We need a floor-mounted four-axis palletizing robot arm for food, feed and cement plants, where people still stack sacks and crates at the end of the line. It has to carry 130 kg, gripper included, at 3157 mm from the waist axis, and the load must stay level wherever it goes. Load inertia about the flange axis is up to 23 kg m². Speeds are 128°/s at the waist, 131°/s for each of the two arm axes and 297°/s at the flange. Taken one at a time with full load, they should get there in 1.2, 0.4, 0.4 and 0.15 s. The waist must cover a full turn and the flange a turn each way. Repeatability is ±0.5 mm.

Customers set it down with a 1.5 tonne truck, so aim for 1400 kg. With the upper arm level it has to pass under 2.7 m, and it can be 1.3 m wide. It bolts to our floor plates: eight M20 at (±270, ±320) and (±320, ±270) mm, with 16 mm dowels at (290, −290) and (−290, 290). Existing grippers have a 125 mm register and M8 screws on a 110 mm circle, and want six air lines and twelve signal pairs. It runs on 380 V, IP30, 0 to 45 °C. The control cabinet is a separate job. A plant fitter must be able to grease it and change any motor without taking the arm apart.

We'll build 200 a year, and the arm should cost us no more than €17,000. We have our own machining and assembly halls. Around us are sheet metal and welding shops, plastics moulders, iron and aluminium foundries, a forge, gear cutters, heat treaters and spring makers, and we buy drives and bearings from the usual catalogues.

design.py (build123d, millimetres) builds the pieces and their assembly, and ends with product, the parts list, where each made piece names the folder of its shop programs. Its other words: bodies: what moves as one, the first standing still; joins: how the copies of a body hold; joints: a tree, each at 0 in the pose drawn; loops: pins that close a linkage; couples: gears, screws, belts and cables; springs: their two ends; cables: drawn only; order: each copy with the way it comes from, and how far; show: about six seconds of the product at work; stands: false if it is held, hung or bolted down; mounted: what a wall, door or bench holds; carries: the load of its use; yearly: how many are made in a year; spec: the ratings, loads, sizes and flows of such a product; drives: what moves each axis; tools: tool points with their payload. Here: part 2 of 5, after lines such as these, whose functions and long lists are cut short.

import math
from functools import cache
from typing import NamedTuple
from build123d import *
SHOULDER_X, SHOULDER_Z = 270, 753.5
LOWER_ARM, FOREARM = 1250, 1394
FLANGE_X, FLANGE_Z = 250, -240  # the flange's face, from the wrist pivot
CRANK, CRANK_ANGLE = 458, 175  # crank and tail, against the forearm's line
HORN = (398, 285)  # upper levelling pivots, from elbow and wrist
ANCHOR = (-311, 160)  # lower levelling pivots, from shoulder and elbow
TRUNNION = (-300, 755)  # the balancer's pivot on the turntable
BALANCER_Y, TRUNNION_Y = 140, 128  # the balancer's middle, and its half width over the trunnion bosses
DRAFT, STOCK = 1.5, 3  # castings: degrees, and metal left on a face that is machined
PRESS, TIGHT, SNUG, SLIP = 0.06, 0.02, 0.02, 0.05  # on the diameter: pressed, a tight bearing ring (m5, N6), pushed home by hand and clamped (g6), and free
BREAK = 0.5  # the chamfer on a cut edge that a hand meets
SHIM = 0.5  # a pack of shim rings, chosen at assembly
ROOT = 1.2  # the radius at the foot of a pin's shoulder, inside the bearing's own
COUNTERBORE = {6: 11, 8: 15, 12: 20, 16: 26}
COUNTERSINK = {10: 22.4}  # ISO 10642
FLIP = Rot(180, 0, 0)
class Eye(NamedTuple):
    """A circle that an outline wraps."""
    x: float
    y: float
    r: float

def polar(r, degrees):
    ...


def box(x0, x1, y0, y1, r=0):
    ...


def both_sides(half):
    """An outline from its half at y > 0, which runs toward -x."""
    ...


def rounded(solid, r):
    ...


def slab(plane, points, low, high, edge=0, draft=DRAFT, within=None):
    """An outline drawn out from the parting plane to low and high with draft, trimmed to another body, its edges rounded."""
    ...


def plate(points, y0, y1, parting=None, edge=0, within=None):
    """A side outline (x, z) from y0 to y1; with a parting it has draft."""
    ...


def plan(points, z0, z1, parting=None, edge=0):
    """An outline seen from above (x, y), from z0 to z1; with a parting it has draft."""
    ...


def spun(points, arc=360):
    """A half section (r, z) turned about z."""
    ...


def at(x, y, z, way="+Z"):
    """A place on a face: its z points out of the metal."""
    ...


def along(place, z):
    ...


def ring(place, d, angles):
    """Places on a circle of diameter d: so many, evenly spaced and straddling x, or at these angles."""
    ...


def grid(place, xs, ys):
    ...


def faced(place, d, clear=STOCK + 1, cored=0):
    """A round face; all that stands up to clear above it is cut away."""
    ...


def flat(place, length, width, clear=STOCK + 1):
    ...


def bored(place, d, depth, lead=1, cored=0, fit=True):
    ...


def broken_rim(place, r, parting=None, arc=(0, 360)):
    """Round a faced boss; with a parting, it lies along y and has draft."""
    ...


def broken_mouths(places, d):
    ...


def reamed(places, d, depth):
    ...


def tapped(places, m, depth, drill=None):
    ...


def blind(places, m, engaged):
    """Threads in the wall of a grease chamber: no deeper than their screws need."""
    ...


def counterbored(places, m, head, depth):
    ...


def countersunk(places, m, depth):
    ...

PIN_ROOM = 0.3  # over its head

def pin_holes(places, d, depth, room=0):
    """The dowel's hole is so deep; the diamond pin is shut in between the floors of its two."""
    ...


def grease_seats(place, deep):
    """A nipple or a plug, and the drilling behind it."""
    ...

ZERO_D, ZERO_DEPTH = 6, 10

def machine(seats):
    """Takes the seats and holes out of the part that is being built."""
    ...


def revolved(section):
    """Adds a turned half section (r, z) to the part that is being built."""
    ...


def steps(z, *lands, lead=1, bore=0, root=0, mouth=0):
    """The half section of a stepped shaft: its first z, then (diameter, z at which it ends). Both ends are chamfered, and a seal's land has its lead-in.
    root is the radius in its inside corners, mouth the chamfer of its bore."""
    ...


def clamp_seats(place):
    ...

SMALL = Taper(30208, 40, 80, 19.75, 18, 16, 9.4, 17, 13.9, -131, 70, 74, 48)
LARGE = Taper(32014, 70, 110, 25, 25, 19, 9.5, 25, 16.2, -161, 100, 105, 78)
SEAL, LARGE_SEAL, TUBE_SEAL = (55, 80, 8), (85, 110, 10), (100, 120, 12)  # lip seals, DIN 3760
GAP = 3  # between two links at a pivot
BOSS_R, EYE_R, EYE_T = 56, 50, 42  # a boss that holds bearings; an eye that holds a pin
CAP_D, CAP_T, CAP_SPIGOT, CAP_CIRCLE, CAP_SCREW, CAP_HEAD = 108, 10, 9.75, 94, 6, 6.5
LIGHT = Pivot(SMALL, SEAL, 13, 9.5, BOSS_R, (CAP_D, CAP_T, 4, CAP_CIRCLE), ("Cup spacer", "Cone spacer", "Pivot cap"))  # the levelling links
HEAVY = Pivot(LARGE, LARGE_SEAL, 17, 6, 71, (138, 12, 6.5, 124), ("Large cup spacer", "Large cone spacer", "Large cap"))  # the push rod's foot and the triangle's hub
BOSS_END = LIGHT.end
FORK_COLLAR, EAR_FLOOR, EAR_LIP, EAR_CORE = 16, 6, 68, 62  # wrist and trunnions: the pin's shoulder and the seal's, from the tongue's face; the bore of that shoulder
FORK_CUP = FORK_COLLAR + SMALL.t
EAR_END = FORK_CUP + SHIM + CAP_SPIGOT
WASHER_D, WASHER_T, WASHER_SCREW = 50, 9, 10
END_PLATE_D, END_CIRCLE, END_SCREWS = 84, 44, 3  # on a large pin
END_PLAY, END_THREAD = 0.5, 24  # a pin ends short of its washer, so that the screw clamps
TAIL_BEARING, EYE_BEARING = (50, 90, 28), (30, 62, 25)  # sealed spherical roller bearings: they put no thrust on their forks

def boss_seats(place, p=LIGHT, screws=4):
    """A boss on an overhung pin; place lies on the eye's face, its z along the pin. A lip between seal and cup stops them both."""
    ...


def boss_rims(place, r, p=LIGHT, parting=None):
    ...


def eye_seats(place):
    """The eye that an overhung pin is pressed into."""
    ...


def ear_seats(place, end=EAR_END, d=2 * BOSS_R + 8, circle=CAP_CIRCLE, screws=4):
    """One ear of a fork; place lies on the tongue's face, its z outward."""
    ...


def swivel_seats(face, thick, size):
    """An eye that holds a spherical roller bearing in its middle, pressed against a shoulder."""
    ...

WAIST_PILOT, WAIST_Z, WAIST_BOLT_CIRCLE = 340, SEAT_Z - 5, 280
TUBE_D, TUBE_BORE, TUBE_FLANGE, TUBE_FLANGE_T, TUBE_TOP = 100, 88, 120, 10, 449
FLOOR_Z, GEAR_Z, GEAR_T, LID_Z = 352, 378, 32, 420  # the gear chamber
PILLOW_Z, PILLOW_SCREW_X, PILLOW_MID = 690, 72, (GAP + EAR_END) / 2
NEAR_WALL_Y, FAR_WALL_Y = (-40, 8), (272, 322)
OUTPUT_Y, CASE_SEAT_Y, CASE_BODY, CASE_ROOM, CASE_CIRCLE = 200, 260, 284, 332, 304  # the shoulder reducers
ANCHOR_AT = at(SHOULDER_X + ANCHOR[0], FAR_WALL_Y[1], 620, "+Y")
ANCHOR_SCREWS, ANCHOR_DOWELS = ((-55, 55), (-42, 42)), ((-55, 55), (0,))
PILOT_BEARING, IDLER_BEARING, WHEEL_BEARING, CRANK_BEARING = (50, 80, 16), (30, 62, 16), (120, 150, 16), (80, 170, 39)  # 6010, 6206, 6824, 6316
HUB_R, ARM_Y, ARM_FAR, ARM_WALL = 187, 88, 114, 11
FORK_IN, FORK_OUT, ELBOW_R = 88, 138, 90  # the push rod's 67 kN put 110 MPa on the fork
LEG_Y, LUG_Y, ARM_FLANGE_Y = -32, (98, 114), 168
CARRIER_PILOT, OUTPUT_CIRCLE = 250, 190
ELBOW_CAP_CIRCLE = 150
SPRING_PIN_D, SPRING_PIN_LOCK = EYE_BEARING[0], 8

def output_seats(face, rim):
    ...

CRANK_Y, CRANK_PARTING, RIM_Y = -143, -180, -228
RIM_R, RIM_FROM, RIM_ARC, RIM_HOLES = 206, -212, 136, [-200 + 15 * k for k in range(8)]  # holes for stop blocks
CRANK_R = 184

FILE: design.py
# At the coupled limit the push rod pulls with 30 kN, and with 67 kN while axis 3 speeds up. That is 26 MPa at the shoulder of the crank's pin,
# and 28 MPa at the edge of its flange, which eight screws hold down with 46 MPa.
CRANK_EYE_R, CRANK_BACK_R, CRANK_EYE_T = 78, 62, 52  # the eye is stepped back for the waist motor
CRANK_SEAT, CRANK_CIRCLE, CRANK_SCREWS, CRANK_HEAD = (110, 26), 84, 8, 12.5  # the pin's flange: diameter, depth
CRANK_ARM = [Eye(40, 0, 112), (300, -86, 300), Eye(CRANK, 0, CRANK_EYE_R - 3), (300, 86, 300)]
RIM_LUG = [(170, -42, 4), (228, -30, 8), (228, 30, 8), (170, 42, 4)]
STUB_D, STUB_L, STUB_HUB_R, STUB_Y = 60, 70, 58, -96


@cache
def crank_casting():
    with BuildPart() as crank:
        add(plate([Eye(0, 0, CRANK_R)], RIM_Y, CRANK_PARTING + 8, CRANK_PARTING, 3))
        add(plate([polar(150, RIM_FROM - 8) + (8,), polar(230, RIM_FROM + 3) + (8,), polar(330, RIM_FROM + RIM_ARC / 2) + (8,), polar(340, RIM_FROM + RIM_ARC - 20) + (8,),
                   polar(150, RIM_FROM + RIM_ARC + 12) + (8,)], RIM_Y + 0.5, CRANK_PARTING + 6, CRANK_PARTING, 0, plate([Eye(0, 0, RIM_R)], RIM_Y - 5, CRANK_PARTING + 10, CRANK_PARTING)))
        add(Rot(0, 128, 0) * plate(RIM_LUG, RIM_Y + 8, CRANK_PARTING + 4, CRANK_PARTING, 3))
        add(plate(CRANK_ARM, CRANK_Y - EYE_T + 2, CRANK_Y - 3, CRANK_PARTING, 2))
        add(plate([Eye(0, 0, 126)], CRANK_PARTING, CRANK_Y - 5, CRANK_PARTING))
        add(plate([Eye(0, 0, STUB_HUB_R)], CRANK_PARTING, STUB_Y + STOCK, CRANK_PARTING))
        add(plate([Eye(CRANK, 0, CRANK_EYE_R)], CRANK_PARTING - 6, CRANK_Y + STOCK, CRANK_PARTING))
        add(plate([Eye(CRANK, 0, CRANK_BACK_R)], CRANK_Y - CRANK_EYE_T - STOCK, CRANK_PARTING, CRANK_PARTING))
        add(plate([Eye(0, 0, 152)], RIM_Y - 10, -OUTPUT_Y - 6 - STOCK, RIM_Y - 10, 4), mode=Mode.SUBTRACT)
    return crank.part


CRANK_FACE, CRANK_PIN_AT, STUB_AT = at(0, -OUTPUT_Y - 6, 0, "-Y") * Rot(0, 0, 120), at(CRANK, CRANK_Y, 0, "+Y"), at(0, STUB_Y, 0, "+Y")
CRANK_EYE_BACK = along(CRANK_PIN_AT, -CRANK_EYE_T) * FLIP
STOP_HOLES, CRANK_HEADS = ring(at(0, RIM_Y + 0.5, 0, "-Y"), 382, RIM_HOLES), ring(CRANK_EYE_BACK, CRANK_CIRCLE, CRANK_SCREWS)
CRANK_SEATS = (faced(CRANK_FACE, 280, cored=STUB_D - 8) + bored(CRANK_FACE, CARRIER_PILOT, 6, cored=STUB_D - 8)
               + output_seats(CRANK_FACE, CRANK_R) + reamed([Rot(0, CRANK_ANGLE - 90, 0) * at(RIM_R, RIM_Y + 12, 0, "+X")], ZERO_D, ZERO_DEPTH)
               + tapped(STOP_HOLES, 12, 20) + broken_mouths(STOP_HOLES, 12)
               + faced(STUB_AT, 2 * STUB_HUB_R + 4, cored=STUB_D - 8) + bored(STUB_AT, STUB_D, STUB_L + 3, cored=STUB_D - 8)
               + bored(along(CRANK_FACE, -6), STUB_D + 2, OUTPUT_Y + STUB_Y - STUB_L - 2, 0, STUB_D - 8, False)
               + faced(CRANK_PIN_AT, 2 * CRANK_EYE_R + 6, cored=32) + faced(CRANK_EYE_BACK, 2 * CRANK_BACK_R + 6, cored=32) + bored(CRANK_PIN_AT, *CRANK_SEAT, cored=32)
               + bored(CRANK_EYE_BACK, 40, CRANK_EYE_T - CRANK_SEAT[1] + 1, BREAK, 32, False)
               + counterbored(CRANK_HEADS, 12, CRANK_HEAD, CRANK_EYE_T - CRANK_SEAT[1] + 1) + broken_mouths(CRANK_HEADS, COUNTERBORE[12])
               + [s for p, r in ((STUB_AT, STUB_HUB_R), (CRANK_PIN_AT, CRANK_EYE_R), (CRANK_EYE_BACK, CRANK_BACK_R)) for s in broken_rim(p, r, CRANK_PARTING)])


def make_crank():
    with BuildPart() as crank:
        add(crank_casting())
        machine(CRANK_SEATS)
    return crank.part


# ================================================================ push rod (x from the crank pin to the tail, z to the rear)
ROD_Y, ROD_T, ROD_EYE, ROD_TOP_R = -114, 38, 42, 60
ROD = [Eye(0, 0, BOSS_R - 5), (105, -108, 50), (205, -108, 50), (322, -18, 90), (890, 50, 60), (962, 23, 30), (1002, 23, 30), (1180, -50, 60), Eye(LOWER_ARM, 0, EYE_R - 4), (1172, 60, 80), (1020, 152, 50)]
ROD_PADS = [Eye(610, 80, 16), Eye(162, -48, 54)]  # for a transport lock


@cache
def push_rod_casting():
    with BuildPart() as rod:
        add(plate(ROD, ROD_Y - ROD_T / 2, ROD_Y + ROD_T / 2, ROD_Y, 5))
        add(plate([Eye(0, 0, HEAVY.r)], CRANK_Y + GAP - STOCK, CRANK_Y + HEAVY.end + STOCK, ROD_Y))
        add(plate([Eye(LOWER_ARM, 0, ROD_TOP_R)], ROD_Y - ROD_EYE / 2 - STOCK, ROD_Y + ROD_EYE / 2 + STOCK, ROD_Y))
        add([plate([pad], ROD_Y - ROD_T / 2 - 4, ROD_Y, ROD_Y, 2) for pad in ROD_PADS])
    return rod.part


ROD_FACES = [at(LOWER_ARM, ROD_Y + side * ROD_EYE / 2, 0, way) for side, way in ((-1, "-Y"), (1, "+Y"))]
LOCK_AT = at(ROD_PADS[1].x, ROD_Y - ROD_T / 2 - 4, ROD_PADS[1].y, "-Y")
ROD_PLUG = at(LOWER_ARM + ROD_TOP_R, ROD_Y, 0, "+X")  # over the bearing's grease groove
ROD_FOOT = at(0, CRANK_Y, 0, "+Y")
PUSH_ROD_SEATS = (boss_seats(ROD_FOOT, HEAVY) + boss_rims(ROD_FOOT, HEAVY.r, HEAVY, ROD_Y)
                  + [s for p in ROD_FACES for s in faced(p, 2 * ROD_TOP_R + 4, cored=TAIL_BEARING[1] - 12) + broken_rim(p, ROD_TOP_R, ROD_Y)]
                  + swivel_seats(ROD_FACES[0], ROD_EYE, TAIL_BEARING) + grease_seats(ROD_PLUG, ROD_TOP_R - TAIL_BEARING[1] / 2 + 1)
                  + tapped([LOCK_AT, *ring(LOCK_AT, 88, (10, 60, 110, 290))], 6, 12))


def make_push_rod():
    with BuildPart() as rod:
        add(push_rod_casting())
        machine(PUSH_ROD_SEATS)
    return rod.part


# ================================================================ forearm (x from elbow to wrist)
BEAM_Y, PANEL_HALF, HUB_Y, TIP_Y, BEAM_WALL = 72, 82, 85, 103, 10
HUB_BOSS_R, TIP_BOSS_R, TAIL_BOSS_R = 72, 45, BOSS_R + 2
TAIL = polar(CRANK, CRANK_ANGLE)
BEAM = [Eye(0, 0, 92), (100, -18, 60), (205, 30, 250), (500, 28, 2000), (815, 14, 100), (875, -8, 60), (1050, -10, 300), Eye(FOREARM, 0, 56),
        (1000, 113, 2000), (600, 163, 2000), (200, 191, 2000), (-32, 199, 35), (-82, 140, 60)]
BEAM_PLAN = both_sides([(1480, TIP_Y - 3), (1322, TIP_Y - 3, 25), (1235, BEAM_Y, 160), (-120, BEAM_Y)])
BEAM_ROOM = [Eye(0, 0, 80), (94, -6, 70), (202, 41, 260), (500, 39, 2000), (818, 25, 110), (878, 3, 50), (1050, 1, 300), Eye(FOREARM - 4, 0, 44),
             (1000, 102, 2000), (600, 152, 2000), (200, 180, 2000), (-26, 188, 25), (-70, 136, 50)]
BEAM_ROOM_PLAN = both_sides([(1480, 84), (1326, 84, 25), (1240, BEAM_Y - BEAM_WALL, 160), (-120, BEAM_Y - BEAM_WALL)])
SIDE_PANEL = [Eye(0, 0, 88), (96, -13, 62), (204, 34, 250), (398, 33, 12), (345, 84, 60), (-58, 178, 14), (-80, 134, 40)]
TAIL_SIDE = [Eye(*TAIL, 54), (-330, 18, 200), (-170, 32, 100), (-60, -20, 20), (-20, 172, 20), (-150, 146, 300), (-320, 124, 200)]
TAIL_PLAN = [(-540, -173), (-290, -173, 90), (-105, -80, 90), (0, -80), (0, 80), (-85, 80, 90), (-300, -55, 110), (-540, -55)]
# the tail's floor and roof thicken toward the fork, where the core comes out through the slot
TAIL_ROOM_SIDE = [(-330, 52, 10), (-168, 56, 100), (-40, 30, 10), (-40, 146, 10), (-150, 124, 300), (-330, 92, 10)]
TAIL_ROOM_PLAN = [(-340, -134), (-256, -134, 60), (-100, -58, 90), (0, -58), (0, 60), (-85, 60, 90), (-310, -94, 40), (-340, -94)]
TAIL_FOOT = [(-96, -4), (-60, -4), (-50, 32), (-96, 40)]  # the floor runs on into the hub
TAIL_SLOT = box(-560, -290, ROD_Y - ROD_EYE / 2 - GAP, ROD_Y + ROD_EYE / 2 + GAP, 14)
TOP_PADS = [(598, 171), (1019, 122)]
ELBOW_WINDOW, TIP_WINDOW = [(-130, -110, 12), (190, -110, 12), (144, 26, 6), (80, 26, 6), (-52, -44, 6)], box(1186, 1470, -61, 61, 8)  # for the harness
WINDOW_BEADS = [Eye(-66, -54, 6.5), Eye(150, 10, 7)]  # its two edges are round
# The elbow's bearings stand back to back in the hub, so that their thrust stays in hub and pin, and none reaches the fork
HUB_TUBE_R, ELBOW_CUP = 68, 45
ELBOW_CONE = ELBOW_CUP + LARGE.t
ELBOW_PORT_R = 94  # grease goes in beside one bearing and out beside the other
ELBOW_NIPPLE, ELBOW_VENT = (Rot(0, 110, 0) * at(ELBOW_PORT_R, side * (ELBOW_CONE - 1), 0, "+X") for side in (-1, 1))
TAIL_EAR, TAIL_LAND, TAIL_HEAD = 42, 58, 6  # from the rod's face to the cap; the pin's seat in the ears, and its head
BUFFER, BUFFER_AT = (40, 20, 8, 10), at(-260, -60, 22, "-Z")  # meets the lower arm 2.5 degrees beyond the coupled limit: diameter, height, stud
WRIST_SEAT_D, WRIST_COLLAR = 58, (64, 5)  # the wrist's pin is pressed home to its collar
TIP_CLAMP = at(1214, 0, 2)
SERVICE_AT, SERVICE, SERVICE_SCREW = at(962, 0, -12, "-Z"), (176, 104), 74


@cache
def forearm_casting():
    with BuildPart() as arm:
        add(plate(BEAM, -120, 120, 0, 9, plan(BEAM_PLAN, -300, 300)))
        add(plate(SIDE_PANEL, -PANEL_HALF, PANEL_HALF, 0, 7))
        add(plate(TAIL_SIDE, -190, 90, 90, 8, plan(TAIL_PLAN, -300, 300)))
        add(plate([Eye(0, 0, HUB_BOSS_R)], -HUB_Y - STOCK, HUB_Y + STOCK, 0))
        add(plate([Eye(FOREARM, 0, TIP_BOSS_R)], -TIP_Y - STOCK, TIP_Y + STOCK, 0))
        add(plate([Eye(*TAIL, TAIL_BOSS_R)], ROD_Y - ROD_EYE / 2 - TAIL_EAR - STOCK, ROD_Y + ROD_EYE / 2 + TAIL_EAR + STOCK, ROD_Y))
        add([plate(box(x - 18, x + 18, z - 18, z + 1, 5), -68, 68, 0, 3) for x, z in TOP_PADS])
        add(slab(Plane(SERVICE_AT), [Eye(-38, 0, 55), Eye(38, 0, 55)], -14, 0, draft=0))
        add(slab(Plane(BUFFER_AT), box(-24, 24, -22, 22, 6), -12, 0, draft=0))
        add([slab(Plane(p), [Eye(0, 0, 9)], -14, 0, draft=0) for p in (ELBOW_NIPPLE, ELBOW_VENT)])
    return arm.part


@cache
def forearm_room():
    with BuildPart() as room:
        add(plate(BEAM_ROOM, -100, 100, edge=6, within=plan(BEAM_ROOM_PLAN, -300, 300)) - plate(TAIL_FOOT, -100, 100))
        add(plate(TAIL_ROOM_SIDE, -160, 80, edge=8, within=plan(TAIL_ROOM_PLAN, -300, 300)))
        add([plate([Eye(FOREARM, 0, 50)], *y) for y in ((-100, -62), (62, 100))], mode=Mode.SUBTRACT)
        add(plan(TAIL_SLOT, -60, 160))
        add(plate(ELBOW_WINDOW, -51, 51))
        add([plate([eye], -100, 100) for eye in (Eye(0, 0, HUB_TUBE_R), *WINDOW_BEADS)], mode=Mode.SUBTRACT)
        add(plate([Eye(0, 0, LARGE.back / 2)], -HUB_Y - STOCK, HUB_Y + STOCK))
        add(plan(TIP_WINDOW, -46, 120) - plate(box(1100, 1380, -60, 10), -100, 100))
        add(plate(box(TIP_CLAMP.position.X - 14, TIP_CLAMP.position.X + 14, -50, TIP_CLAMP.position.Z, 2), -100, 100), mode=Mode.SUBTRACT)
        add(slab(Plane(SERVICE_AT), [Eye(-24, 0, 38), Eye(24, 0, 38)], -30, 20, draft=0))
    return room.part


TAIL_FACES = [at(TAIL[0], ROD_Y + side * ROD_EYE / 2, TAIL[1], way) for side, way in ((-1, "-Y"), (1, "+Y"))]
TIP_FACES = [at(FOREARM, side * TIP_Y, 0, way) for side, way in ((-1, "-Y"), (1, "+Y"))]
HUB_FACES = [at(0, side * HUB_Y, 0, way) for side, way in ((-1, "-Y"), (1, "+Y"))]


def tail_seats(place):
    face, deep = along(place, TAIL_EAR), CAP_SPIGOT + TAIL_HEAD
    return (faced(face, 2 * BOSS_R + 8, cored=TAIL_LAND - 8) + bored(face, SMALL.od, deep, cored=TAIL_LAND - 8)
            + bored(along(face, -deep), TAIL_LAND, TAIL_EAR - deep - GAP + 1, 1.5, TAIL_LAND - 8) + tapped(ring(face, CAP_CIRCLE, 4), CAP_SCREW, 15)
            + broken_rim(face, TAIL_BOSS_R, ROD_Y))


FOREARM_SEATS = ([s for p in HUB_FACES for s in faced(p, 150, cored=LARGE.back) + bored(p, LARGE.od - TIGHT, HUB_Y - ELBOW_CUP, cored=LARGE.back)]
                 + [s for p in (ELBOW_NIPPLE, ELBOW_VENT) for s in grease_seats(p, ELBOW_PORT_R - LARGE.od / 2 + 1)]
                 + [s for p in TIP_FACES for s in faced(p, 96)] + bored(TIP_FACES[0], WRIST_COLLAR[0] + 1, WRIST_COLLAR[1], 0, WRIST_SEAT_D - 8, False)
                 + bored(along(TIP_FACES[0], -WRIST_COLLAR[1]), WRIST_SEAT_D, TIP_Y - 61 - WRIST_COLLAR[1], cored=WRIST_SEAT_D - 8) + bored(TIP_FACES[1], WRIST_SEAT_D, TIP_Y - 61, cored=WRIST_SEAT_D - 8)
                 + [s for p in TAIL_FACES for s in tail_seats(p)] + tapped([BUFFER_AT], BUFFER[2], BUFFER[3] + 2, BUFFER[3] + 4)
                 + tapped(grid(SERVICE_AT, (-SERVICE_SCREW, SERVICE_SCREW), (0,)), 6, 20, 20) + clamp_seats(TIP_CLAMP)
                 + [s for faces, r in ((HUB_FACES, HUB_BOSS_R), (TIP_FACES, TIP_BOSS_R)) for p in faces for s in broken_rim(p, r, 0)])


def make_forearm():
    with BuildPart() as arm:
        add(forearm_casting())
        add(forearm_room(), mode=Mode.SUBTRACT)
        machine(FOREARM_SEATS)
    return arm.part


# ================================================================ levelling links, triangle and anchor
UPPER_Y, LOWER_Y = 150, 325  # the near faces of their eyes
TRIANGLE_Y = UPPER_Y + EYE_T  # the face from which the triangle's bosses are measured
TRIANGLE_MID = TRIANGLE_Y + (GAP + BOSS_END) / 2
REAR_MID = LOWER_Y - (GAP + BOSS_END) / 2
TRIANGLE = [Eye(0, 0, 88), (96, 36, 30), (262, 196, 100), Eye(*HORN, BOSS_R - 5), Eye(*ANCHOR, BOSS_R - 5)]
TRIANGLE_PLAN = [(-400, REAR_MID - 20), (-250, REAR_MID - 20, 60), (-80, TRIANGLE_MID - 20, 60), (480, TRIANGLE_MID - 20), (480, TRIANGLE_MID + 20), (-75, TRIANGLE_MID + 20, 60),
                 (-245, REAR_MID + 20, 60), (-400, REAR_MID + 20)]
TRIANGLE_WINDOWS = [[(20, 104, 14), (112, 138, 20), (275, 272, 10), (20, 230, 14)], [(-20, 92, 14), (-20, 224, 14), (-250, 180, 10), (-72, 66, 14)]]
UPPER_BAR = [Eye(0, 0, 38), (300, 20, 300), (790, -4, 30), (830, 12, 30), (1022, 4, 30), (1075, -20, 30), Eye(FOREARM, 0, 38), (290, 94, 400)]
UPPER_PLAN = both_sides([(1460, 19), (1140, 19, 15), (1118, 13, 15), (700, 13, 15), (678, 19, 15), (-60, 19)])
LOWER_BAR = [Eye(0, 0, 44), (130, -9, 100), (1120, -9, 100), Eye(LOWER_ARM, 0, 44), (1150, 60, 200), (100, 60, 200)]
LOWER_PLAN = both_sides([(1320, 19), (1130, 19, 12), (1112, 14, 12), (148, 14, 12), (130, 19, 12), (-60, 19)])


@cache
def triangle_casting():
    with BuildPart() as triangle:
        frame = plate(TRIANGLE, 190, 330, TRIANGLE_MID, within=plan(TRIANGLE_PLAN, -200, 400))
        add(rounded(frame - [plate(w, 190, 330) for w in TRIANGLE_WINDOWS], 4))
        add([plate([Eye(*xz, p.r)], TRIANGLE_Y + GAP - STOCK, TRIANGLE_Y + p.end + STOCK, TRIANGLE_MID) for xz, p in (((0, 0), HEAVY), (HORN, LIGHT))])
        add(plate([Eye(*ANCHOR, BOSS_R)], LOWER_Y - BOSS_END - STOCK, LOWER_Y - GAP + STOCK, REAR_MID))
    return triangle.part


TRIANGLE_PIVOTS = [at(0, TRIANGLE_Y, 0, "+Y"), at(HORN[0], TRIANGLE_Y, HORN[1], "+Y"), at(ANCHOR[0], LOWER_Y, ANCHOR[1], "-Y")]
TRIANGLE_SIZES = (HEAVY, LIGHT, LIGHT)
TRIANGLE_SEATS = [s for place, p, parting in zip(TRIANGLE_PIVOTS, TRIANGLE_SIZES, (TRIANGLE_MID, TRIANGLE_MID, REAR_MID)) for s in boss_seats(place, p) + boss_rims(place, p.r, p, parting)]


def make_triangle():
    with BuildPart() as triangle:
        add(triangle_casting())
        machine(TRIANGLE_SEATS)
    return triangle.part


@cache
def upper_link_casting():
    mid = UPPER_Y + EYE_T / 2
    with BuildPart() as link:
        add(plate(UPPER_BAR, mid - 30, mid + 30, mid, 4, Pos(0, mid) * plan(UPPER_PLAN, -100, 120)))
        add([plate([Eye(x, 0, EYE_R)], UPPER_Y - STOCK, UPPER_Y + EYE_T + STOCK, mid) for x in (0, FOREARM)])
    return link.part


UPPER_PINS = [at(0, TRIANGLE_Y, 0, "+Y"), at(FOREARM, UPPER_Y, 0, "-Y")]
UPPER_LINK_SEATS = [s for x in (0, FOREARM) for s in eye_seats(at(x, UPPER_Y, 0, "-Y"))]


def make_upper_link():
    with BuildPart() as link:
        add(upper_link_casting())
        machine(UPPER_LINK_SEATS)
    return link.part


@cache
def lower_link_casting():
    mid = LOWER_Y + EYE_T / 2
    with BuildPart() as link:
        add(plate(LOWER_BAR, mid - 30, mid + 30, mid, 4, Pos(0, mid) * plan(LOWER_PLAN, -100, 100)))
        add([plate([Eye(x, 0, EYE_R)], LOWER_Y - STOCK, LOWER_Y + EYE_T + STOCK, mid) for x in (0, LOWER_ARM)])
    return link.part


LOWER_PINS = [at(0, LOWER_Y + EYE_T, 0, "+Y"), at(LOWER_ARM, LOWER_Y, 0, "-Y")]
LIFTING_HOLE = at(732, LOWER_Y + EYE_T / 2 - 14, 40, "-Y")
LOWER_LINK_SEATS = [s for x in (0, LOWER_ARM) for s in eye_seats(at(x, LOWER_Y, 0, "-Y"))] + tapped([LIFTING_HOLE], 6, 12)


def make_lower_link():
    with BuildPart() as link:
        add(lower_link_casting())
        machine(LOWER_LINK_SEATS)
    return link.part


# the anchor has its origin on the lower link's pivot
ANCHOR_DROP = SHOULDER_Z + ANCHOR[1] - ANCHOR_AT.position.Z
ANCHOR_Y = LOWER_Y + EYE_T
ANCHOR_PLATE = [(-74, -ANCHOR_DROP - 62, 14), (74, -ANCHOR_DROP - 62, 14), (74, -ANCHOR_DROP + 70, 80), Eye(0, 0, BOSS_R - 5), (-74, -ANCHOR_DROP + 70, 80)]
ANCHOR_BACK, ANCHOR_PARTING = ANCHOR_Y + 32, ANCHOR_Y + 18
ANCHOR_FOOT = at(0, FAR_WALL_Y[1], -ANCHOR_DROP, "-Y")
ANCHOR_TOP = at(0, ANCHOR_BACK, -ANCHOR_DROP, "+Y")


@cache
def link_anchor_casting():
    with BuildPart() as anchor:
        add(plate(ANCHOR_PLATE, ANCHOR_Y + 6, ANCHOR_BACK, ANCHOR_PARTING, 4))
        add(plate([Eye(0, 0, BOSS_R)], ANCHOR_Y + GAP - STOCK, ANCHOR_Y + BOSS_END + STOCK, ANCHOR_PARTING))
        add([plate(box(x - 17, x + 17, -ANCHOR_DROP - 58, -ANCHOR_DROP + 58, 10), FAR_WALL_Y[1] - STOCK, ANCHOR_PARTING, ANCHOR_PARTING) for x in ANCHOR_SCREWS[0]])
        add(plate(box(-8, 8, -ANCHOR_DROP - 40, -45, 6), ANCHOR_PARTING, ANCHOR_Y + 58, ANCHOR_PARTING, 3))
    return anchor.part


ANCHOR_PIVOT = at(0, ANCHOR_Y, 0, "+Y")
LINK_ANCHOR_SEATS = (boss_seats(ANCHOR_PIVOT) + boss_rims(ANCHOR_PIVOT, BOSS_R, parting=ANCHOR_PARTING) + flat(ANCHOR_FOOT, 160, 130)
                     + pin_holes(grid(ANCHOR_FOOT, *ANCHOR_DOWELS), 12, 22, PIN_ROOM)
                     + counterbored(grid(ANCHOR_TOP, *ANCHOR_SCREWS), 16, 8, ANCHOR_BACK - FAR_WALL_Y[1] + 1))


def make_link_anchor():
    with BuildPart() as anchor:
        add(link_anchor_casting())
        machine(LINK_ANCHOR_SEATS)
    return anchor.part


# ================================================================ wrist (origin on its pivot)
WRIST_EAR, WRIST_EAR_R, WRIST_OUT = 40, 64, 135
WRIST_CAP_CIRCLE, WRIST_CAP_SCREWS, HORN_CAP_SCREWS = 110, (40, 160, 280), (30, 150, 270)
WRIST_SIDE = [Eye(0, 0, WRIST_EAR_R - 3), (40, -130, 14), (235, -130, 8), (235, -55, 8), (200, -55, 20)]
WRIST_PLAN = both_sides([(260, 95), (228, 105, 10), (196, WRIST_OUT, 14), (-90, WRIST_OUT)])
WRIST_BED = [(16, -102, 5), (41, -128, 10), (190, -128, 5), (190, -102, 5)]
WRIST_WINDOWS = [box(48, 150, y0, y1, 10) for y0, y1 in ((-100, -8), (8, 100))]
WRIST_SEAT, WRIST_REDUCER_Z, WRIST_PILOT, WRIST_CASE_CIRCLE = -100, -160, 144, 170
WRIST_BOWL = [(0, WRIST_REDUCER_Z - STOCK), (94, WRIST_REDUCER_Z - STOCK), (96, -148, 6), (113, -122, 10), (113, -55, 4), (0, -55)]
WRIST_FACE_R = 94.4  # where the bowl's flank meets the reducer's face
WRIST_ROOM = [(0, -170), (68, -170), (68, -122, 5), (44, -122), (44, WRIST_SEAT + STOCK), (98, WRIST_SEAT + STOCK, 8), (100, -45), (0, -45)]
HORN_Y, HORN_R = UPPER_Y, BOSS_R - 1
HORN_SIDE = [(72, -60, 8), (352, -70, 10), (374, 10, 60), Eye(*HORN, BOSS_R - 4)]
HORN_PLAN = [(-80, 104), (60, 104, 40), (110, 86, 40), (400, 86), (400, 141), (-80, 141)]  # (z, y)
HORN_POCKETS = [[(205, 92, 6), (285, 92, 6), (366, 232, 6), (340, 262, 6)], [(300, 92, 6), (384, 92, 6), (424, 226, 6), (379, 226, 6)]]
WRIST_PADS = [(at(106, -WRIST_OUT - 4, -90, "-Y"), 32, 22), (at(FLANGE_X + 22, -117, -88, "-Y"), 23, 13)]  # place, half size, half pitch of the holes
BRACKET_AT, BRACKET_SCREWS = at(372, 0, -96, "+X"), ((-18, 18), (-18, 18))
WRIST_MOTOR_SPIGOT, WRIST_MOTOR_CIRCLE = 95, 115  # 100 frame servo motor
WRIST_NIPPLE, WRIST_VENT = at(FLANGE_X - 8, -110, -134, "-Y"), at(FLANGE_X - 8, 110, -134, "+Y")  # they open above the reducer's spigot
PORT_RIB = [(80, -158, 2), (98, -158, 3), (108, -138, 3), (80, -138, 2)]  # (y, z)
WRIST_CLAMP = at(88, 8, -30)  # on a bridge between the ears
WRIST_CASE_SCREWS = 16


@cache
def wrist_casting():
    with BuildPart() as wrist:
        ears = plate(WRIST_SIDE, -150, 150, edge=4, within=plan(WRIST_PLAN, -200, 200)) + plate([Eye(0, 0, WRIST_EAR_R)], -TIP_Y - WRIST_EAR - STOCK, TIP_Y + WRIST_EAR + STOCK)
        add(ears - plan(box(-100, 205, -TIP_Y - GAP, TIP_Y + GAP, 12), -200, 200))
        add(plate(WRIST_BED, -TIP_Y - 10, TIP_Y + 10))
        add([plan(w, -150, -90) for w in WRIST_WINDOWS], mode=Mode.SUBTRACT)
        horn = plate(HORN_SIDE, 70, 160, edge=3, within=Rot(0, -90, 0) * plan(HORN_PLAN, -500, 0))
        add(horn - [plate(p, 60, 124, edge=4) for p in HORN_POCKETS])
        add(plate([Eye(*HORN, HORN_R)], HORN_Y - BOSS_END - STOCK, HORN_Y - GAP + STOCK))
        add(plan([(250, 60, 5), (340, 40, 5), (350, 130, 5), (250, 130, 5)], -92, -58))
        add(Pos(FLANGE_X, 0) * spun(WRIST_BOWL))
        add([slab(Plane(p), box(-half, half, -half, half, 6), -20, 0, draft=0) for p, half, _ in WRIST_PADS])
        add(slab(Plane(BRACKET_AT), box(-30, 30, -32, 32, 6), -30, 0, draft=0))
        add([slab(Plane(p), [Eye(0, 0, 12)], -25, 0, draft=0) for p in (WRIST_NIPPLE, WRIST_VENT)])
        add([Pos(WRIST_NIPPLE.position.X, 0) * Rot(0, 0, a) * plate(PORT_RIB, -10, 10) for a in (90, 270)])
        add(Pos(WRIST_CLAMP.position.X, 0, WRIST_CLAMP.position.Z) * plate(box(-12, 12, -20, 0, 2), -TIP_Y - 10, TIP_Y + 10))
        add(Pos(FLANGE_X, 0) * spun(WRIST_ROOM), mode=Mode.SUBTRACT)
    return wrist.part


WRIST_FACES = [at(0, side * TIP_Y, 0, way) for side, way in ((-1, "-Y"), (1, "+Y"))]
HORN_AT = at(HORN[0], HORN_Y, HORN[1], "-Y")
WRIST_ZERO_ANGLE = 67.5
WRIST_ZERO = Pos(FLANGE_X, 0) * Rot(0, 0, WRIST_ZERO_ANGLE) * at(96, 0, -154, "+X")
WRIST_MOTOR_AT, WRIST_REDUCER_AT = at(FLANGE_X, 0, WRIST_SEAT), at(FLANGE_X, 0, WRIST_REDUCER_Z, "-Z")
PAD_HOLES = [hole for p, _, pitch in WRIST_PADS for hole in grid(p, (-pitch, pitch), (-pitch, pitch))]
WRIST_SEATS = ([s for p in WRIST_FACES for s in ear_seats(p, WRIST_EAR, 2 * WRIST_EAR_R + 4, WRIST_CAP_CIRCLE, WRIST_CAP_SCREWS)] + boss_seats(HORN_AT, screws=HORN_CAP_SCREWS)
               + faced(WRIST_REDUCER_AT, 196, cored=136) + bored(WRIST_REDUCER_AT, WRIST_PILOT, 24, cored=136) + tapped(ring(WRIST_REDUCER_AT, WRIST_CASE_CIRCLE, WRIST_CASE_SCREWS), 6, 12)
               + faced(WRIST_MOTOR_AT, 138, cored=88) + bored(WRIST_MOTOR_AT, WRIST_MOTOR_SPIGOT, 23, cored=88) + blind(ring(WRIST_MOTOR_AT, WRIST_MOTOR_CIRCLE, 4), 8, 13)
               + tapped(PAD_HOLES, 6, 9) + broken_mouths(PAD_HOLES, 6)
               + tapped(grid(BRACKET_AT, *BRACKET_SCREWS), 6, 12)
               + [s for p in (WRIST_NIPPLE, WRIST_VENT) for s in grease_seats(p, 45)] + clamp_seats(WRIST_CLAMP) + reamed([WRIST_ZERO], ZERO_D, ZERO_DEPTH)
               + [s for p in WRIST_FACES for s in broken_rim(along(p, WRIST_EAR), WRIST_EAR_R)] + boss_rims(HORN_AT, HORN_R) + broken_rim(WRIST_REDUCER_AT, WRIST_FACE_R))


def make_wrist():
    with BuildPart() as wrist:
        add(wrist_casting())
        machine(WRIST_SEATS)
    return wrist.part


# ================================================================ balancer (origin on its trunnions, z along its rod)
BARREL_R, BARREL_FLAT, TRUNNION_R = 126, 117, 40
NOSE_FACE_R = 48.2  # where the nose's flank meets its face
BARREL_REAR, SPRING_SEAT, NOSE_END = -322, 260, 310
BUSH, WIPER = (40, 44, 40), (40, 50, 7)  # PTFE-lined wrapped bush
ROD_GUIDE_D, SPRING_SPIGOT = 60, 127  # the spring's bore is 132, as coiled
BARREL = [(0, BARREL_REAR - STOCK), (BARREL_R, BARREL_REAR - STOCK), (BARREL_R, SPRING_SEAT + 19, 22), (50, SPRING_SEAT + 27, 8), (48, NOSE_END + STOCK), (0, NOSE_END + STOCK)]
BARREL_ROOM = [(0, BARREL_REAR - 10), (101, BARREL_REAR - 10), (101, -292, 6), (113, -277, 6), (113, -185, 20), (100, -150, 20), (100, 135, 20), (113, 170, 20),
               (113, SPRING_SEAT, 12), (SPRING_SPIGOT / 2, SPRING_SEAT, 2), (SPRING_SPIGOT / 2 - 1, SPRING_SEAT - 20, 4), (52, SPRING_SEAT - 20, 4), (51, SPRING_SEAT, 4),
               (ROD_GUIDE_D / 2 - 4, SPRING_SEAT), (ROD_GUIDE_D / 2 - 4, NOSE_END + 10), (0, NOSE_END + 10)]
BARREL_SCOOP = [(-175, 135), (-105, BARREL_FLAT, 300), (105, BARREL_FLAT, 200), (165, 135), (165, 160), (-175, 160)]  # (z, y)
BARREL_SIDES = [Eye(-22, 0, 90), Eye(22, 0, 90)]  # the core is wider on the free sides, away from the trunnions
BARREL_SPIGOT, BARREL_CIRCLE = 208, 230
BARREL_CAP = [(0, -30), (70, -30), (114, -26, 16), (BARREL_R, -9), (BARREL_R, -0.5), (BARREL_R - 0.5, 0), (BARREL_SPIGOT / 2 - 0.1, 0), (BARREL_SPIGOT / 2 - 0.1, 5.5),
              (BARREL_SPIGOT / 2 - 0.6, 6), (100, 6), (100, -3), (88, -14, 6), (0, -14)]


@cache
def balancer_housing_casting():
    with BuildPart() as housing:
        add(spun(BARREL))
        add([Rot(0, 0, a) * Rot(0, -90, 0) * plan(BARREL_SCOOP, -100, 100) for a in (0, 180)], mode=Mode.SUBTRACT)
        add(plate([Eye(0, 0, TRUNNION_R)], -TRUNNION_Y - STOCK, TRUNNION_Y + STOCK, 0))
        add([slab(Plane(at(-BARREL_R - 5, y, 0, "-X")), box(-16, 16, -16, 16, 7), -22, 0, draft=0) for y in (-48, 48)])
    return housing.part


def balancer_housing_room():
    return spun(BARREL_ROOM) + plan(BARREL_SIDES, -200, 185)


TRUNNION_FACES = [at(0, side * TRUNNION_Y, 0, way) for side, way in ((-1, "-Y"), (1, "+Y"))]
BARREL_END, NOSE_AT = at(0, 0, BARREL_REAR, "-Z"), at(0, 0, NOSE_END)

BALANCER_HOUSING_SEATS = (faced(BARREL_END, 2 * BARREL_R + 4, cored=202) + bored(BARREL_END, BARREL_SPIGOT, 10, cored=202) + tapped(ring(BARREL_END, BARREL_CIRCLE, 8), 8, 18)
                          + faced(NOSE_AT, 102, cored=ROD_GUIDE_D - 8) + bored(NOSE_AT, ROD_GUIDE_D, NOSE_END - SPRING_SEAT + 1, cored=ROD_GUIDE_D - 8)
                          + [s for p in TRUNNION_FACES for s in faced(p, 84) + bored(p, SMALL.bore, 32) + broken_rim(p, TRUNNION_R, 0)]
                          + broken_rim(BARREL_END, BARREL_R) + broken_rim(NOSE_AT, NOSE_FACE_R))


def make_balancer_housing():
    with BuildPart() as housing:
        add(balancer_housing_casting())
        add(balancer_housing_room(), mode=Mode.SUBTRACT)
        machine(BALANCER_HOUSING_SEATS)
    return housing.part


BALANCER_CAP_SEATS = counterbored(ring(at(0, 0, -28, "-Z"), BARREL_CIRCLE, 8), 8, 18, 29)


def make_balancer_cap():
    with BuildPart() as cap:
        revolved(BARREL_CAP)
        machine(BALANCER_CAP_SEATS)
    return cap.part


# the trunnion block has its origin on the housing's face, y outward
PILLOW_DROP, PILLOW_FOOT, PILLOW_HALF = TRUNNION[1] - PILLOW_Z, 28, 92
PILLOW = [(-PILLOW_HALF, -PILLOW_DROP - STOCK, 4), (PILLOW_HALF, -PILLOW_DROP - STOCK, 4), (PILLOW_HALF, PILLOW_FOOT - PILLOW_DROP, 6), (52, PILLOW_FOOT - PILLOW_DROP, 4),
          Eye(0, 0, BOSS_R - 3), (-52, PILLOW_FOOT - PILLOW_DROP, 4), (-PILLOW_HALF, PILLOW_FOOT - PILLOW_DROP, 6)]


@cache
def trunnion_block_casting():
    with BuildPart() as block:
        add(plate(PILLOW, GAP + 2, EAR_END - 2, PILLOW_MID, 2))
        add(plate([Eye(0, 0, BOSS_R)], GAP, EAR_END + STOCK, PILLOW_MID))
    return block.part


PILLOW_SCREWS = grid(at(0, PILLOW_MID, PILLOW_FOOT - PILLOW_DROP), (-PILLOW_SCREW_X, PILLOW_SCREW_X), (0,))
TRUNNION_BLOCK_SEATS = (ear_seats(at(0, 0, 0, "+Y")) + broken_rim(at(0, EAR_END, 0, "+Y"), BOSS_R, PILLOW_MID)
                        + flat(at(0, PILLOW_MID, -PILLOW_DROP, "-Z"), 2 * PILLOW_HALF + 18, 56) + counterbored(PILLOW_SCREWS, 16, 2, PILLOW_FOOT + 1))


def make_trunnion_block():
    with BuildPart() as block:
        add(trunnion_block_casting())
        machine(TRUNNION_BLOCK_SEATS)
    return block.part


# the rod's eye has its origin on its pin, z along the rod
ROD_EYE_R, ROD_EYE_Y, ROD_NECK, EYE_THREAD, EYE_THREAD_L = 44, 22, 88, 27, 36
ROD_EYE_SIDE = [Eye(0, 0, ROD_EYE_R - 2), (-27, -52, 30), (-27, -ROD_NECK - STOCK, 4), (27, -ROD_NECK - STOCK, 4), (27, -52, 30)]


@cache
def rod_eye_casting():
    with BuildPart() as eye:
        add(plate(ROD_EYE_SIDE, 1 - ROD_EYE_Y, ROD_EYE_Y - 1, 0, 3))
        add(plate([Eye(0, 0, ROD_EYE_R)], -ROD_EYE_Y - STOCK, ROD_EYE_Y + STOCK, 0))
        add(spun([(0, -ROD_NECK - STOCK), (24.5, -ROD_NECK - STOCK), (24.5, -52, 6), (0, -44)]))
    return eye.part


EYE_FACES, EYE_NECK = [at(0, -ROD_EYE_Y, 0, "-Y"), at(0, ROD_EYE_Y, 0, "+Y")], at(0, 0, -ROD_NECK, "-Z")
EYE_PLUG = at(-ROD_EYE_R, 0, 0, "-X")  # over the bearing's grease groove
ROD_EYE_SEATS = ([s for p in EYE_FACES for s in faced(p, 2 * ROD_EYE_R + 2, cored=EYE_BEARING[1] - 12)] + swivel_seats(EYE_FACES[0], 2 * ROD_EYE_Y, EYE_BEARING)
                 + grease_seats(EYE_PLUG, ROD_EYE_R - EYE_BEARING[1] / 2 + 1) + faced(EYE_NECK, 72) + tapped([EYE_NECK], EYE_THREAD, EYE_THREAD_L + 4))


def make_rod_eye():
    with BuildPart() as eye:
        add(rod_eye_casting())
        machine(ROD_EYE_SEATS)
    return eye.part


# ================================================================ turned pieces
PLUG_SCREW = 6
TIGHT_JOURNAL, JOURNAL, LARGE_JOURNAL = SMALL.bore + TIGHT, SMALL.bore - SNUG, LARGE.bore - SNUG


def cap_section(d, thick, od, bore, spigot, pocket, *crown):
    """A cap whose face lies on z = 0; its spigot presses on a bearing's cup."""
    r = (od - 0.2) / 2
    return [(0, pocket), (bore / 2, pocket), (bore / 2, -spigot), (r - 0.5, -spigot), (r, 0.5 - spigot), (r, 0), (d / 2, 0), (d / 2, thick - 1), (d / 2 - 1, thick), *(crown or [(0, thick)])]


def boss_cap(p):
    d, thick, pocket, _ = p.cap
    return cap_section(d, thick, p.bearing.od, p.bearing.front, CAP_SPIGOT, pocket)


def cap_seats(thick, circle, screws, plug, wall, jacks=()):
    """Its screws, the grease plug, and any threads to jack it off."""
    top = at(0, 0, thick)
    return (counterbored(ring(top, circle, screws), CAP_SCREW, CAP_HEAD, thick + 1) + tapped([plug], PLUG_SCREW, wall + 1, wall + 1)
            + tapped(ring(top, circle, jacks), 4, thick + 1, thick + 1))


PIVOT_CAP, LARGE_CAP = boss_cap(LIGHT), boss_cap(HEAVY)
WRIST_CAP_CROWN = 21
WRIST_CAP = cap_section(2 * WRIST_EAR_R, CAP_T, SMALL.od, SMALL.back, WRIST_EAR - FORK_CUP - SHIM, 2, (43, CAP_T), (32, WRIST_CAP_CROWN), (0, WRIST_CAP_CROWN))
CAPS = {"Pivot cap": (CAP_T, CAP_CIRCLE, 4, at(0, 0, CAP_T)), "Large cap": (HEAVY.cap[1], HEAVY.cap[3], 4, at(0, 0, HEAVY.cap[1])),  # thickness, circle, screws, plug
        "Horn cap": (CAP_T, CAP_CIRCLE, HORN_CAP_SCREWS, at(0, 30, CAP_T)), "Wrist cap": (CAP_T, WRIST_CAP_CIRCLE, WRIST_CAP_SCREWS, at(0, 0, WRIST_CAP_CROWN))}
PIVOT_CAP_SEATS, LARGE_CAP_SEATS = cap_seats(*CAPS["Pivot cap"], 6), cap_seats(*CAPS["Large cap"], 6)
HORN_CAP_SEATS, WRIST_CAP_SEATS = cap_seats(*CAPS["Horn cap"], 6, (105, 285)), cap_seats(*CAPS["Wrist cap"], WRIST_CAP_CROWN - 2, (5, 185))

# The elbow's cap clamps the head of the pin on the near ear, and its ring the collar of the sleeve on the far one: the pin ties the fork
ELBOW_HEAD = (105, 6)
ELBOW_CAP_D, ELBOW_CAP_T, ELBOW_CAP_HEAD, ELBOW_RING_R = 178, 12, 8.5, LARGE_SEAL[0] / 2 + 1
ELBOW_CAP = [(0, ELBOW_HEAD[1]), (ELBOW_HEAD[0] / 2, ELBOW_HEAD[1]), (ELBOW_HEAD[0] / 2, 0.5), (ELBOW_HEAD[0] / 2 + 0.5, 0), (ELBOW_CAP_D / 2, 0), (ELBOW_CAP_D / 2, ELBOW_CAP_T - 1),
             (ELBOW_CAP_D / 2 - 1, ELBOW_CAP_T), (63, ELBOW_CAP_T), (61, ELBOW_CAP_T + 2), (0, ELBOW_CAP_T + 2)]
ELBOW_RING = [(ELBOW_RING_R, ELBOW_HEAD[1]), *ELBOW_CAP[1:-1], (ELBOW_RING_R, ELBOW_CAP_T + 2)]
ELBOW_CAP_SEATS = (counterbored(ring(at(0, 0, ELBOW_CAP_T), ELBOW_CAP_CIRCLE, 4), 8, ELBOW_CAP_HEAD, ELBOW_CAP_T + 1)
                   + tapped(ring(at(0, 0, ELBOW_CAP_T), ELBOW_CAP_CIRCLE, (0, 180)), 6, ELBOW_CAP_T + 1, ELBOW_CAP_T + 1))  # to jack it off


def end_holes(z):
    """For the end plate of a large pin."""
    return ring(at(0, 0, z), END_CIRCLE, END_SCREWS)


# pins, sleeves, spacers
LINK_PIN = steps(END_PLAY - EYE_T, (SMALL.bore + PRESS, 0), (SEAL[0], LIGHT.collar), (JOURNAL, LIGHT.pin_end - END_PLAY), root=ROOT)
LINK_PIN_SEATS = tapped([at(0, 0, LIGHT.pin_end - END_PLAY), at(0, 0, END_PLAY - EYE_T, "-Z")], WASHER_SCREW, END_THREAD)
CRANK_PIN_SECTION = steps(-CRANK_SEAT[1], (CRANK_SEAT[0] - SNUG, 0), (LARGE_SEAL[0], HEAVY.collar), (LARGE_JOURNAL, HEAVY.pin_end - END_PLAY), root=ROOT)
CRANK_PIN_SEATS = (tapped(end_holes(HEAVY.pin_end - END_PLAY), WASHER_SCREW, END_THREAD)
                   + blind(ring(at(0, 0, -CRANK_SEAT[1], "-Z"), CRANK_CIRCLE, CRANK_SCREWS), 12, 30 + CRANK_HEAD + CRANK_SEAT[1] - CRANK_EYE_T))
# The lower link bends the pin with at most 2.9 kN m, 86 MPa, at the far ear, where it has no step. One end plate clamps all four cones.
ELBOW_PIN_END = TRIANGLE_Y + HEAVY.pin_end - END_PLAY
ELBOW_PIN = steps(-FORK_OUT - ELBOW_HEAD[1], (ELBOW_HEAD[0] - SLIP, -FORK_OUT), (LARGE_SEAL[0] - SNUG, -ELBOW_CONE), (LARGE_JOURNAL, ELBOW_PIN_END), root=ROOT)
ELBOW_PIN_SEATS = tapped([at(0, 0, ELBOW_PIN_END), *end_holes(ELBOW_PIN_END)], WASHER_SCREW, END_THREAD)  # the middle one draws it in
ELBOW_SLEEVE = steps(ELBOW_CONE, (LARGE_SEAL[0] - SNUG, FORK_OUT), (ELBOW_HEAD[0] - SLIP, FORK_OUT + ELBOW_HEAD[1]), (LARGE_SEAL[0], TRIANGLE_Y + HEAVY.collar), bore=LARGE.bore, root=ROOT, mouth=1)
# The tail's pin and its cup are screwed together on the bearing's inner ring, and the two caps clamp their heads.
TAIL_END, TAIL_RING = ROD_EYE / 2 + TAIL_EAR - CAP_SPIGOT, TAIL_BEARING[2] / 2
TAIL_FLOOR, TAIL_HEAD_D = TAIL_END - WASHER_T, SMALL.od - 0.2
TAIL_PIN = steps(-TAIL_END, (TAIL_HEAD_D, TAIL_HEAD - TAIL_END), (TAIL_LAND - SNUG, -TAIL_RING), (TAIL_BEARING[0] - SNUG, TAIL_FLOOR - END_PLAY), root=0.8)
TAIL_PIN_SEATS = tapped([at(0, 0, TAIL_FLOOR - END_PLAY), at(0, 0, -TAIL_END, "-Z")], WASHER_SCREW, END_THREAD)
TAIL_SLEEVE = [(0, TAIL_FLOOR), (TAIL_BEARING[0] / 2, TAIL_FLOOR), (TAIL_BEARING[0] / 2, TAIL_RING + 0.5), (TAIL_BEARING[0] / 2 + 0.5, TAIL_RING),
               *steps(TAIL_RING, (TAIL_LAND - SNUG, TAIL_END - TAIL_HEAD), (TAIL_HEAD_D, TAIL_END), lead=0.5, root=0.8)[1:]]
TAIL_SLEEVE_SEATS = countersunk([at(0, 0, TAIL_END)], WASHER_SCREW, WASHER_T + 1)
WRIST_SHOULDER = TIP_Y + FORK_COLLAR
WRIST_PIN = steps(-WRIST_SHOULDER - SMALL.cone, (TIGHT_JOURNAL, -WRIST_SHOULDER), (SEAL[0], -TIP_Y), (WRIST_COLLAR[0], WRIST_COLLAR[1] - TIP_Y), (WRIST_SEAT_D + PRESS, TIP_Y),
                  (SEAL[0], WRIST_SHOULDER), (TIGHT_JOURNAL, WRIST_SHOULDER + SMALL.cone), root=ROOT)
TRUNNION_PIN = steps(-26, (SMALL.bore + PRESS, 0), (SEAL[0], FORK_COLLAR), (TIGHT_JOURNAL, FORK_COLLAR + SMALL.cone), root=ROOT)
# The balancer's pin goes in, and is drawn out by its thread, between the lower arm's legs.
SPRING_PIN_Y, SPRING_PIN_HEAD = LUG_Y[0] - OUTPUT_Y, (40, 6)
SPRING_PIN = steps(SPRING_PIN_Y - SPRING_PIN_HEAD[1], (SPRING_PIN_HEAD[0], SPRING_PIN_Y), (SPRING_PIN_D + TIGHT, -3))
SPRING_PIN_SEATS = tapped([at(0, 0, SPRING_PIN_Y - SPRING_PIN_HEAD[1], "-Z")], 10, 15)
STUB_COLLAR, STUB_SHOULDER = 96, -ARM_Y - STUB_Y
CRANK_STUB = steps(-STUB_L, (STUB_D + PRESS, 0), (STUB_COLLAR, STUB_SHOULDER), (CRANK_BEARING[0] + TIGHT, STUB_SHOULDER + CRANK_BEARING[2]))
IDLER_SHAFT = steps(FLOOR_Z - 13, (IDLER_BEARING[0] + 0.75 * PRESS, FLOOR_Z + 8), (38, GEAR_Z), (IDLER_BEARING[0] + 0.015, GEAR_Z + GEAR_T), (IDLER_BEARING[0] - SLIP, LID_Z + 13))
WASHER_SINK = COUNTERSINK[WASHER_SCREW]
PIN_WASHER = [(5.5, 0), (WASHER_D / 2, 0), (WASHER_D / 2, WASHER_T - 1), (WASHER_D / 2 - 1, WASHER_T), (WASHER_SINK / 2, WASHER_T), (5.5, WASHER_T - WASHER_SINK / 2 + 5.5)]
END_PLATE, END_PLATE_SEATS = steps(0, (END_PLATE_D, WASHER_T)), countersunk(end_holes(WASHER_T), WASHER_SCREW, WASHER_T + 1)


def spacer(bore, od, long):
    return steps(0, (od, long), lead=0.5, bore=bore, mouth=0.5)


def cone_spacer(b, long):
    return spacer(b.bore + 0.2, b.nose, long)


CUP_SPACER, LARGE_CUP_SPACER = (spacer(p.bearing.back, p.bearing.od - 0.2, p.spacer) for p in (LIGHT, HEAVY))
CONE_SPACER, LARGE_CONE_SPACER = (cone_spacer(p.bearing, p.cones[1] - p.cones[0]) for p in (LIGHT, HEAVY))
HUB_SPACER = cone_spacer(LARGE, 2 * (ELBOW_CONE - LARGE.cone))
EYE_SPACER_L = 13  # one on each side of the eye's bearing, between the cast faces of its clevis
EYE_SPACER = spacer(SPRING_PIN_D + 0.2, 37, EYE_SPACER_L)
TUBE_FOOT = WAIST_Z - TUBE_FLANGE_T
CABLE_TUBE = [(TUBE_BORE / 2, TUBE_FOOT, 8), *steps(TUBE_FOOT, (TUBE_FLANGE - SLIP, WAIST_Z), (TUBE_D, TUBE_TOP))[1:-1], (TUBE_BORE / 2, TUBE_TOP, 3)]  # both mouths are round

# the flange's face lies on z = 0 and looks down
FLANGE_T, FLANGE_RECESS = 30, (135, 6)
TOOL_FLANGE = [(0, 8.5), (29, 8.5), (29, 0.5), (29.5, 0), (61.5, 0), (62.5, 1), (62.5, 10), (66 - BREAK, 10), (66, 10 + BREAK), (66, 18), (73.5, 18), (74.5, 19),
               (74.5, FLANGE_T - BREAK), (74.5 - BREAK, FLANGE_T), (FLANGE_RECESS[0] / 2 + BREAK, FLANGE_T), (FLANGE_RECESS[0] / 2, FLANGE_T - BREAK),
               (FLANGE_RECESS[0] / 2, FLANGE_T - FLANGE_RECESS[1]), (18.5, FLANGE_T - FLANGE_RECESS[1]), (18.5, 15), (0, 15)]
FLANGE_FACE = at(0, 0, 0, "-Z")
FLANGE_SCREWS, FLANGE_HEAD = [FLANGE_FACE * Pos(side * x, y) for side in (1, -1) for x, y in ((42, 0), (40, 28), (40, -28))], 13
TOOL_HOLES = ring(FLANGE_FACE, 110, [a + b for a in (0, 90, 180, 270) for b in (-15, 15)]) + ring(FLANGE_FACE, 90, [a + b for a in (90, 270) for b in (-30, 0, 30)])
TOOL_DOWEL = ring(FLANGE_FACE, 72, [105])
TOOL_FLANGE_SEATS = (counterbored(FLANGE_SCREWS, 12, FLANGE_HEAD, 25) + tapped(TOOL_HOLES, 8, 13, 17) + reamed(TOOL_DOWEL, 8, 10)
                     + broken_mouths(FLANGE_SCREWS, COUNTERBORE[12]) + broken_mouths(TOOL_HOLES + TOOL_DOWEL, 8))
FLANGE_ZERO = reamed([Rot(0, 0, WRIST_ZERO_ANGLE) * at(74.5, 0, 24, "+X")], ZERO_D, 5)

# the balancer's spring, piston and rod
# 107 N/mm: 5.6 kN with the lower arm upright, 17.5 at full reach and 19.6 at the end of its range, or 160, 495 and 555 MPa in the bar
WIRE, SPRING_OD, SPRING_COILS, SPRING_FREE = 26, 184, 11, 610
ROD_D, ROD_LENGTH, ROD_THREAD, NUT_T, JAM_NUT_T = 40, 594, 36, 29, 13.5
ROD_FLATS = (34, 18)  # across, and long: a spanner holds the rod here while its nuts are wound; they never reach the wiper
PISTON_D, PISTON_T, PISTON_SPIGOT, PISTON_WEB, PISTON_POCKET = 194, 22, 58, 28, 90
NUT_SEAT, PISTON_BORE_R = PISTON_SPIGOT - PISTON_WEB, (ROD_THREAD + 0.2) / 2
PISTON = [(PISTON_POCKET / 2, -PISTON_T), (PISTON_D / 2 - 1, -PISTON_T), (PISTON_D / 2, 1 - PISTON_T), (PISTON_D / 2, 0), (SPRING_SPIGOT / 2, 0, 2), (SPRING_SPIGOT / 2, PISTON_SPIGOT - 12),
          (SPRING_SPIGOT / 2 - 5, PISTON_SPIGOT), (PISTON_BORE_R + 0.6, PISTON_SPIGOT), (PISTON_BORE_R, PISTON_SPIGOT - 0.6), (PISTON_BORE_R, NUT_SEAT), (PISTON_POCKET / 2, NUT_SEAT, 3)]
TAIL_THREAD = 66  # long enough for the nut to start on the free spring, with the lower arm upright
ROD_TAIL, ROD_FREE = 4 - PISTON_WEB - TAIL_THREAD, 20  # its rear end; the thread that stands out of the eye, for the jam nut
ROD_TIP = ROD_LENGTH + ROD_FREE + EYE_THREAD_L
PISTON_ROD = steps(ROD_TAIL, (ROD_THREAD, 0), (ROD_D, ROD_LENGTH), (EYE_THREAD, ROD_TIP), lead=1.5, root=0.8)
PISTON_ROD_SEATS = [s for a in (0, 180) for s in flat(Rot(0, 0, a) * at(ROD_FLATS[0] / 2, 0, ROD_LENGTH - ROD_FLATS[1] + 12, "+X"), 60, 24)]
# The guide carries the rod in two bushes 355 apart, so that piston and spring load them with 0.2 MPa; a wiper stands before the outer one.
ROD_GUIDE_ENDS, ROD_GUIDE_COLLAR, ROD_GUIDE_BORE = (-80, NOSE_END + 12), 72, 42
BUSH_ZS = (ROD_GUIDE_ENDS[0], ROD_GUIDE_ENDS[1] - WIPER[2] - BUSH[2])


def rod_guide_section():
    (rear, front), seat, r = ROD_GUIDE_ENDS, BUSH[1] / 2, ROD_GUIDE_BORE / 2
    outside = steps(rear, (ROD_GUIDE_D - 1, SPRING_SEAT), (ROD_GUIDE_D + PRESS, NOSE_END), (ROD_GUIDE_COLLAR, front))[1:-1]
    return [(seat + 0.8, rear), *outside, (WIPER[1] / 2 + 0.5, front), (WIPER[1] / 2, front - 0.5), (WIPER[1] / 2, front - WIPER[2]), (seat + 0.8, front - WIPER[2]), (seat, front - WIPER[2] - 2),
            (seat, BUSH_ZS[1]), (r, BUSH_ZS[1]), (r, rear + BUSH[2]), (seat, rear + BUSH[2]), (seat, rear + 2)]


def turned(section, seats=()):
    with BuildPart() as piece:
        revolved(section)
        machine(seats)
    return piece.part


def make_pivot_cap():
    return turned(PIVOT_CAP, PIVOT_CAP_SEATS)


def make_large_cap():
    return turned(LARGE_CAP, LARGE_CAP_SEATS)


def make_horn_cap():
    return turned(PIVOT_CAP, HORN_CAP_SEATS)


def make_wrist_cap():
    return turned(WRIST_CAP, WRIST_CAP_SEATS)


def make_elbow_cap():
    return turned(ELBOW_CAP, ELBOW_CAP_SEATS)


def make_elbow_ring():
    return turned(ELBOW_RING, ELBOW_CAP_SEATS)


def make_link_pin():
    return turned(LINK_PIN, LINK_PIN_SEATS)


def make_crank_pin():
    return turned(CRANK_PIN_SECTION, CRANK_PIN_SEATS)


def make_tail_pin():
    return turned(TAIL_PIN, TAIL_PIN_SEATS)


def make_tail_sleeve():
    return turned(TAIL_SLEEVE, TAIL_SLEEVE_SEATS)


def make_wrist_pin():
    return turned(WRIST_PIN)


def make_elbow_pin():
    return turned(ELBOW_PIN, ELBOW_PIN_SEATS)


def make_elbow_sleeve():
    return turned(ELBOW_SLEEVE)


def make_trunnion_pin():
    return turned(TRUNNION_PIN)


def make_spring_pin():
    return turned(SPRING_PIN, SPRING_PIN_SEATS)


def make_crank_stub():
    return turned(CRANK_STUB)


def make_idler_shaft():
    return turned(IDLER_SHAFT)


def make_pin_washer():
    return turned(PIN_WASHER)


def make_end_plate():
    return turned(END_PLATE, END_PLATE_SEATS)


def make_cup_spacer():
    return turned(CUP_SPACER)


def make_cone_spacer():
    return turned(CONE_SPACER)


def make_large_cup_spacer():
    return turned(LARGE_CUP_SPACER)


def make_large_cone_spacer():
    return turned(LARGE_CONE_SPACER)


def make_hub_spacer():
    return turned(HUB_SPACER)


def make_eye_spacer():
    return turned(EYE_SPACER)


def make_cable_tube():
    return turned(CABLE_TUBE)


def make_tool_flange():
    return turned(TOOL_FLANGE, TOOL_FLANGE_SEATS + FLANGE_ZERO)


def make_piston():
    return turned(PISTON)


def make_piston_rod():
    return turned(PISTON_ROD, PISTON_ROD_SEATS)


def make_rod_guide():
    return turned(rod_guide_section())
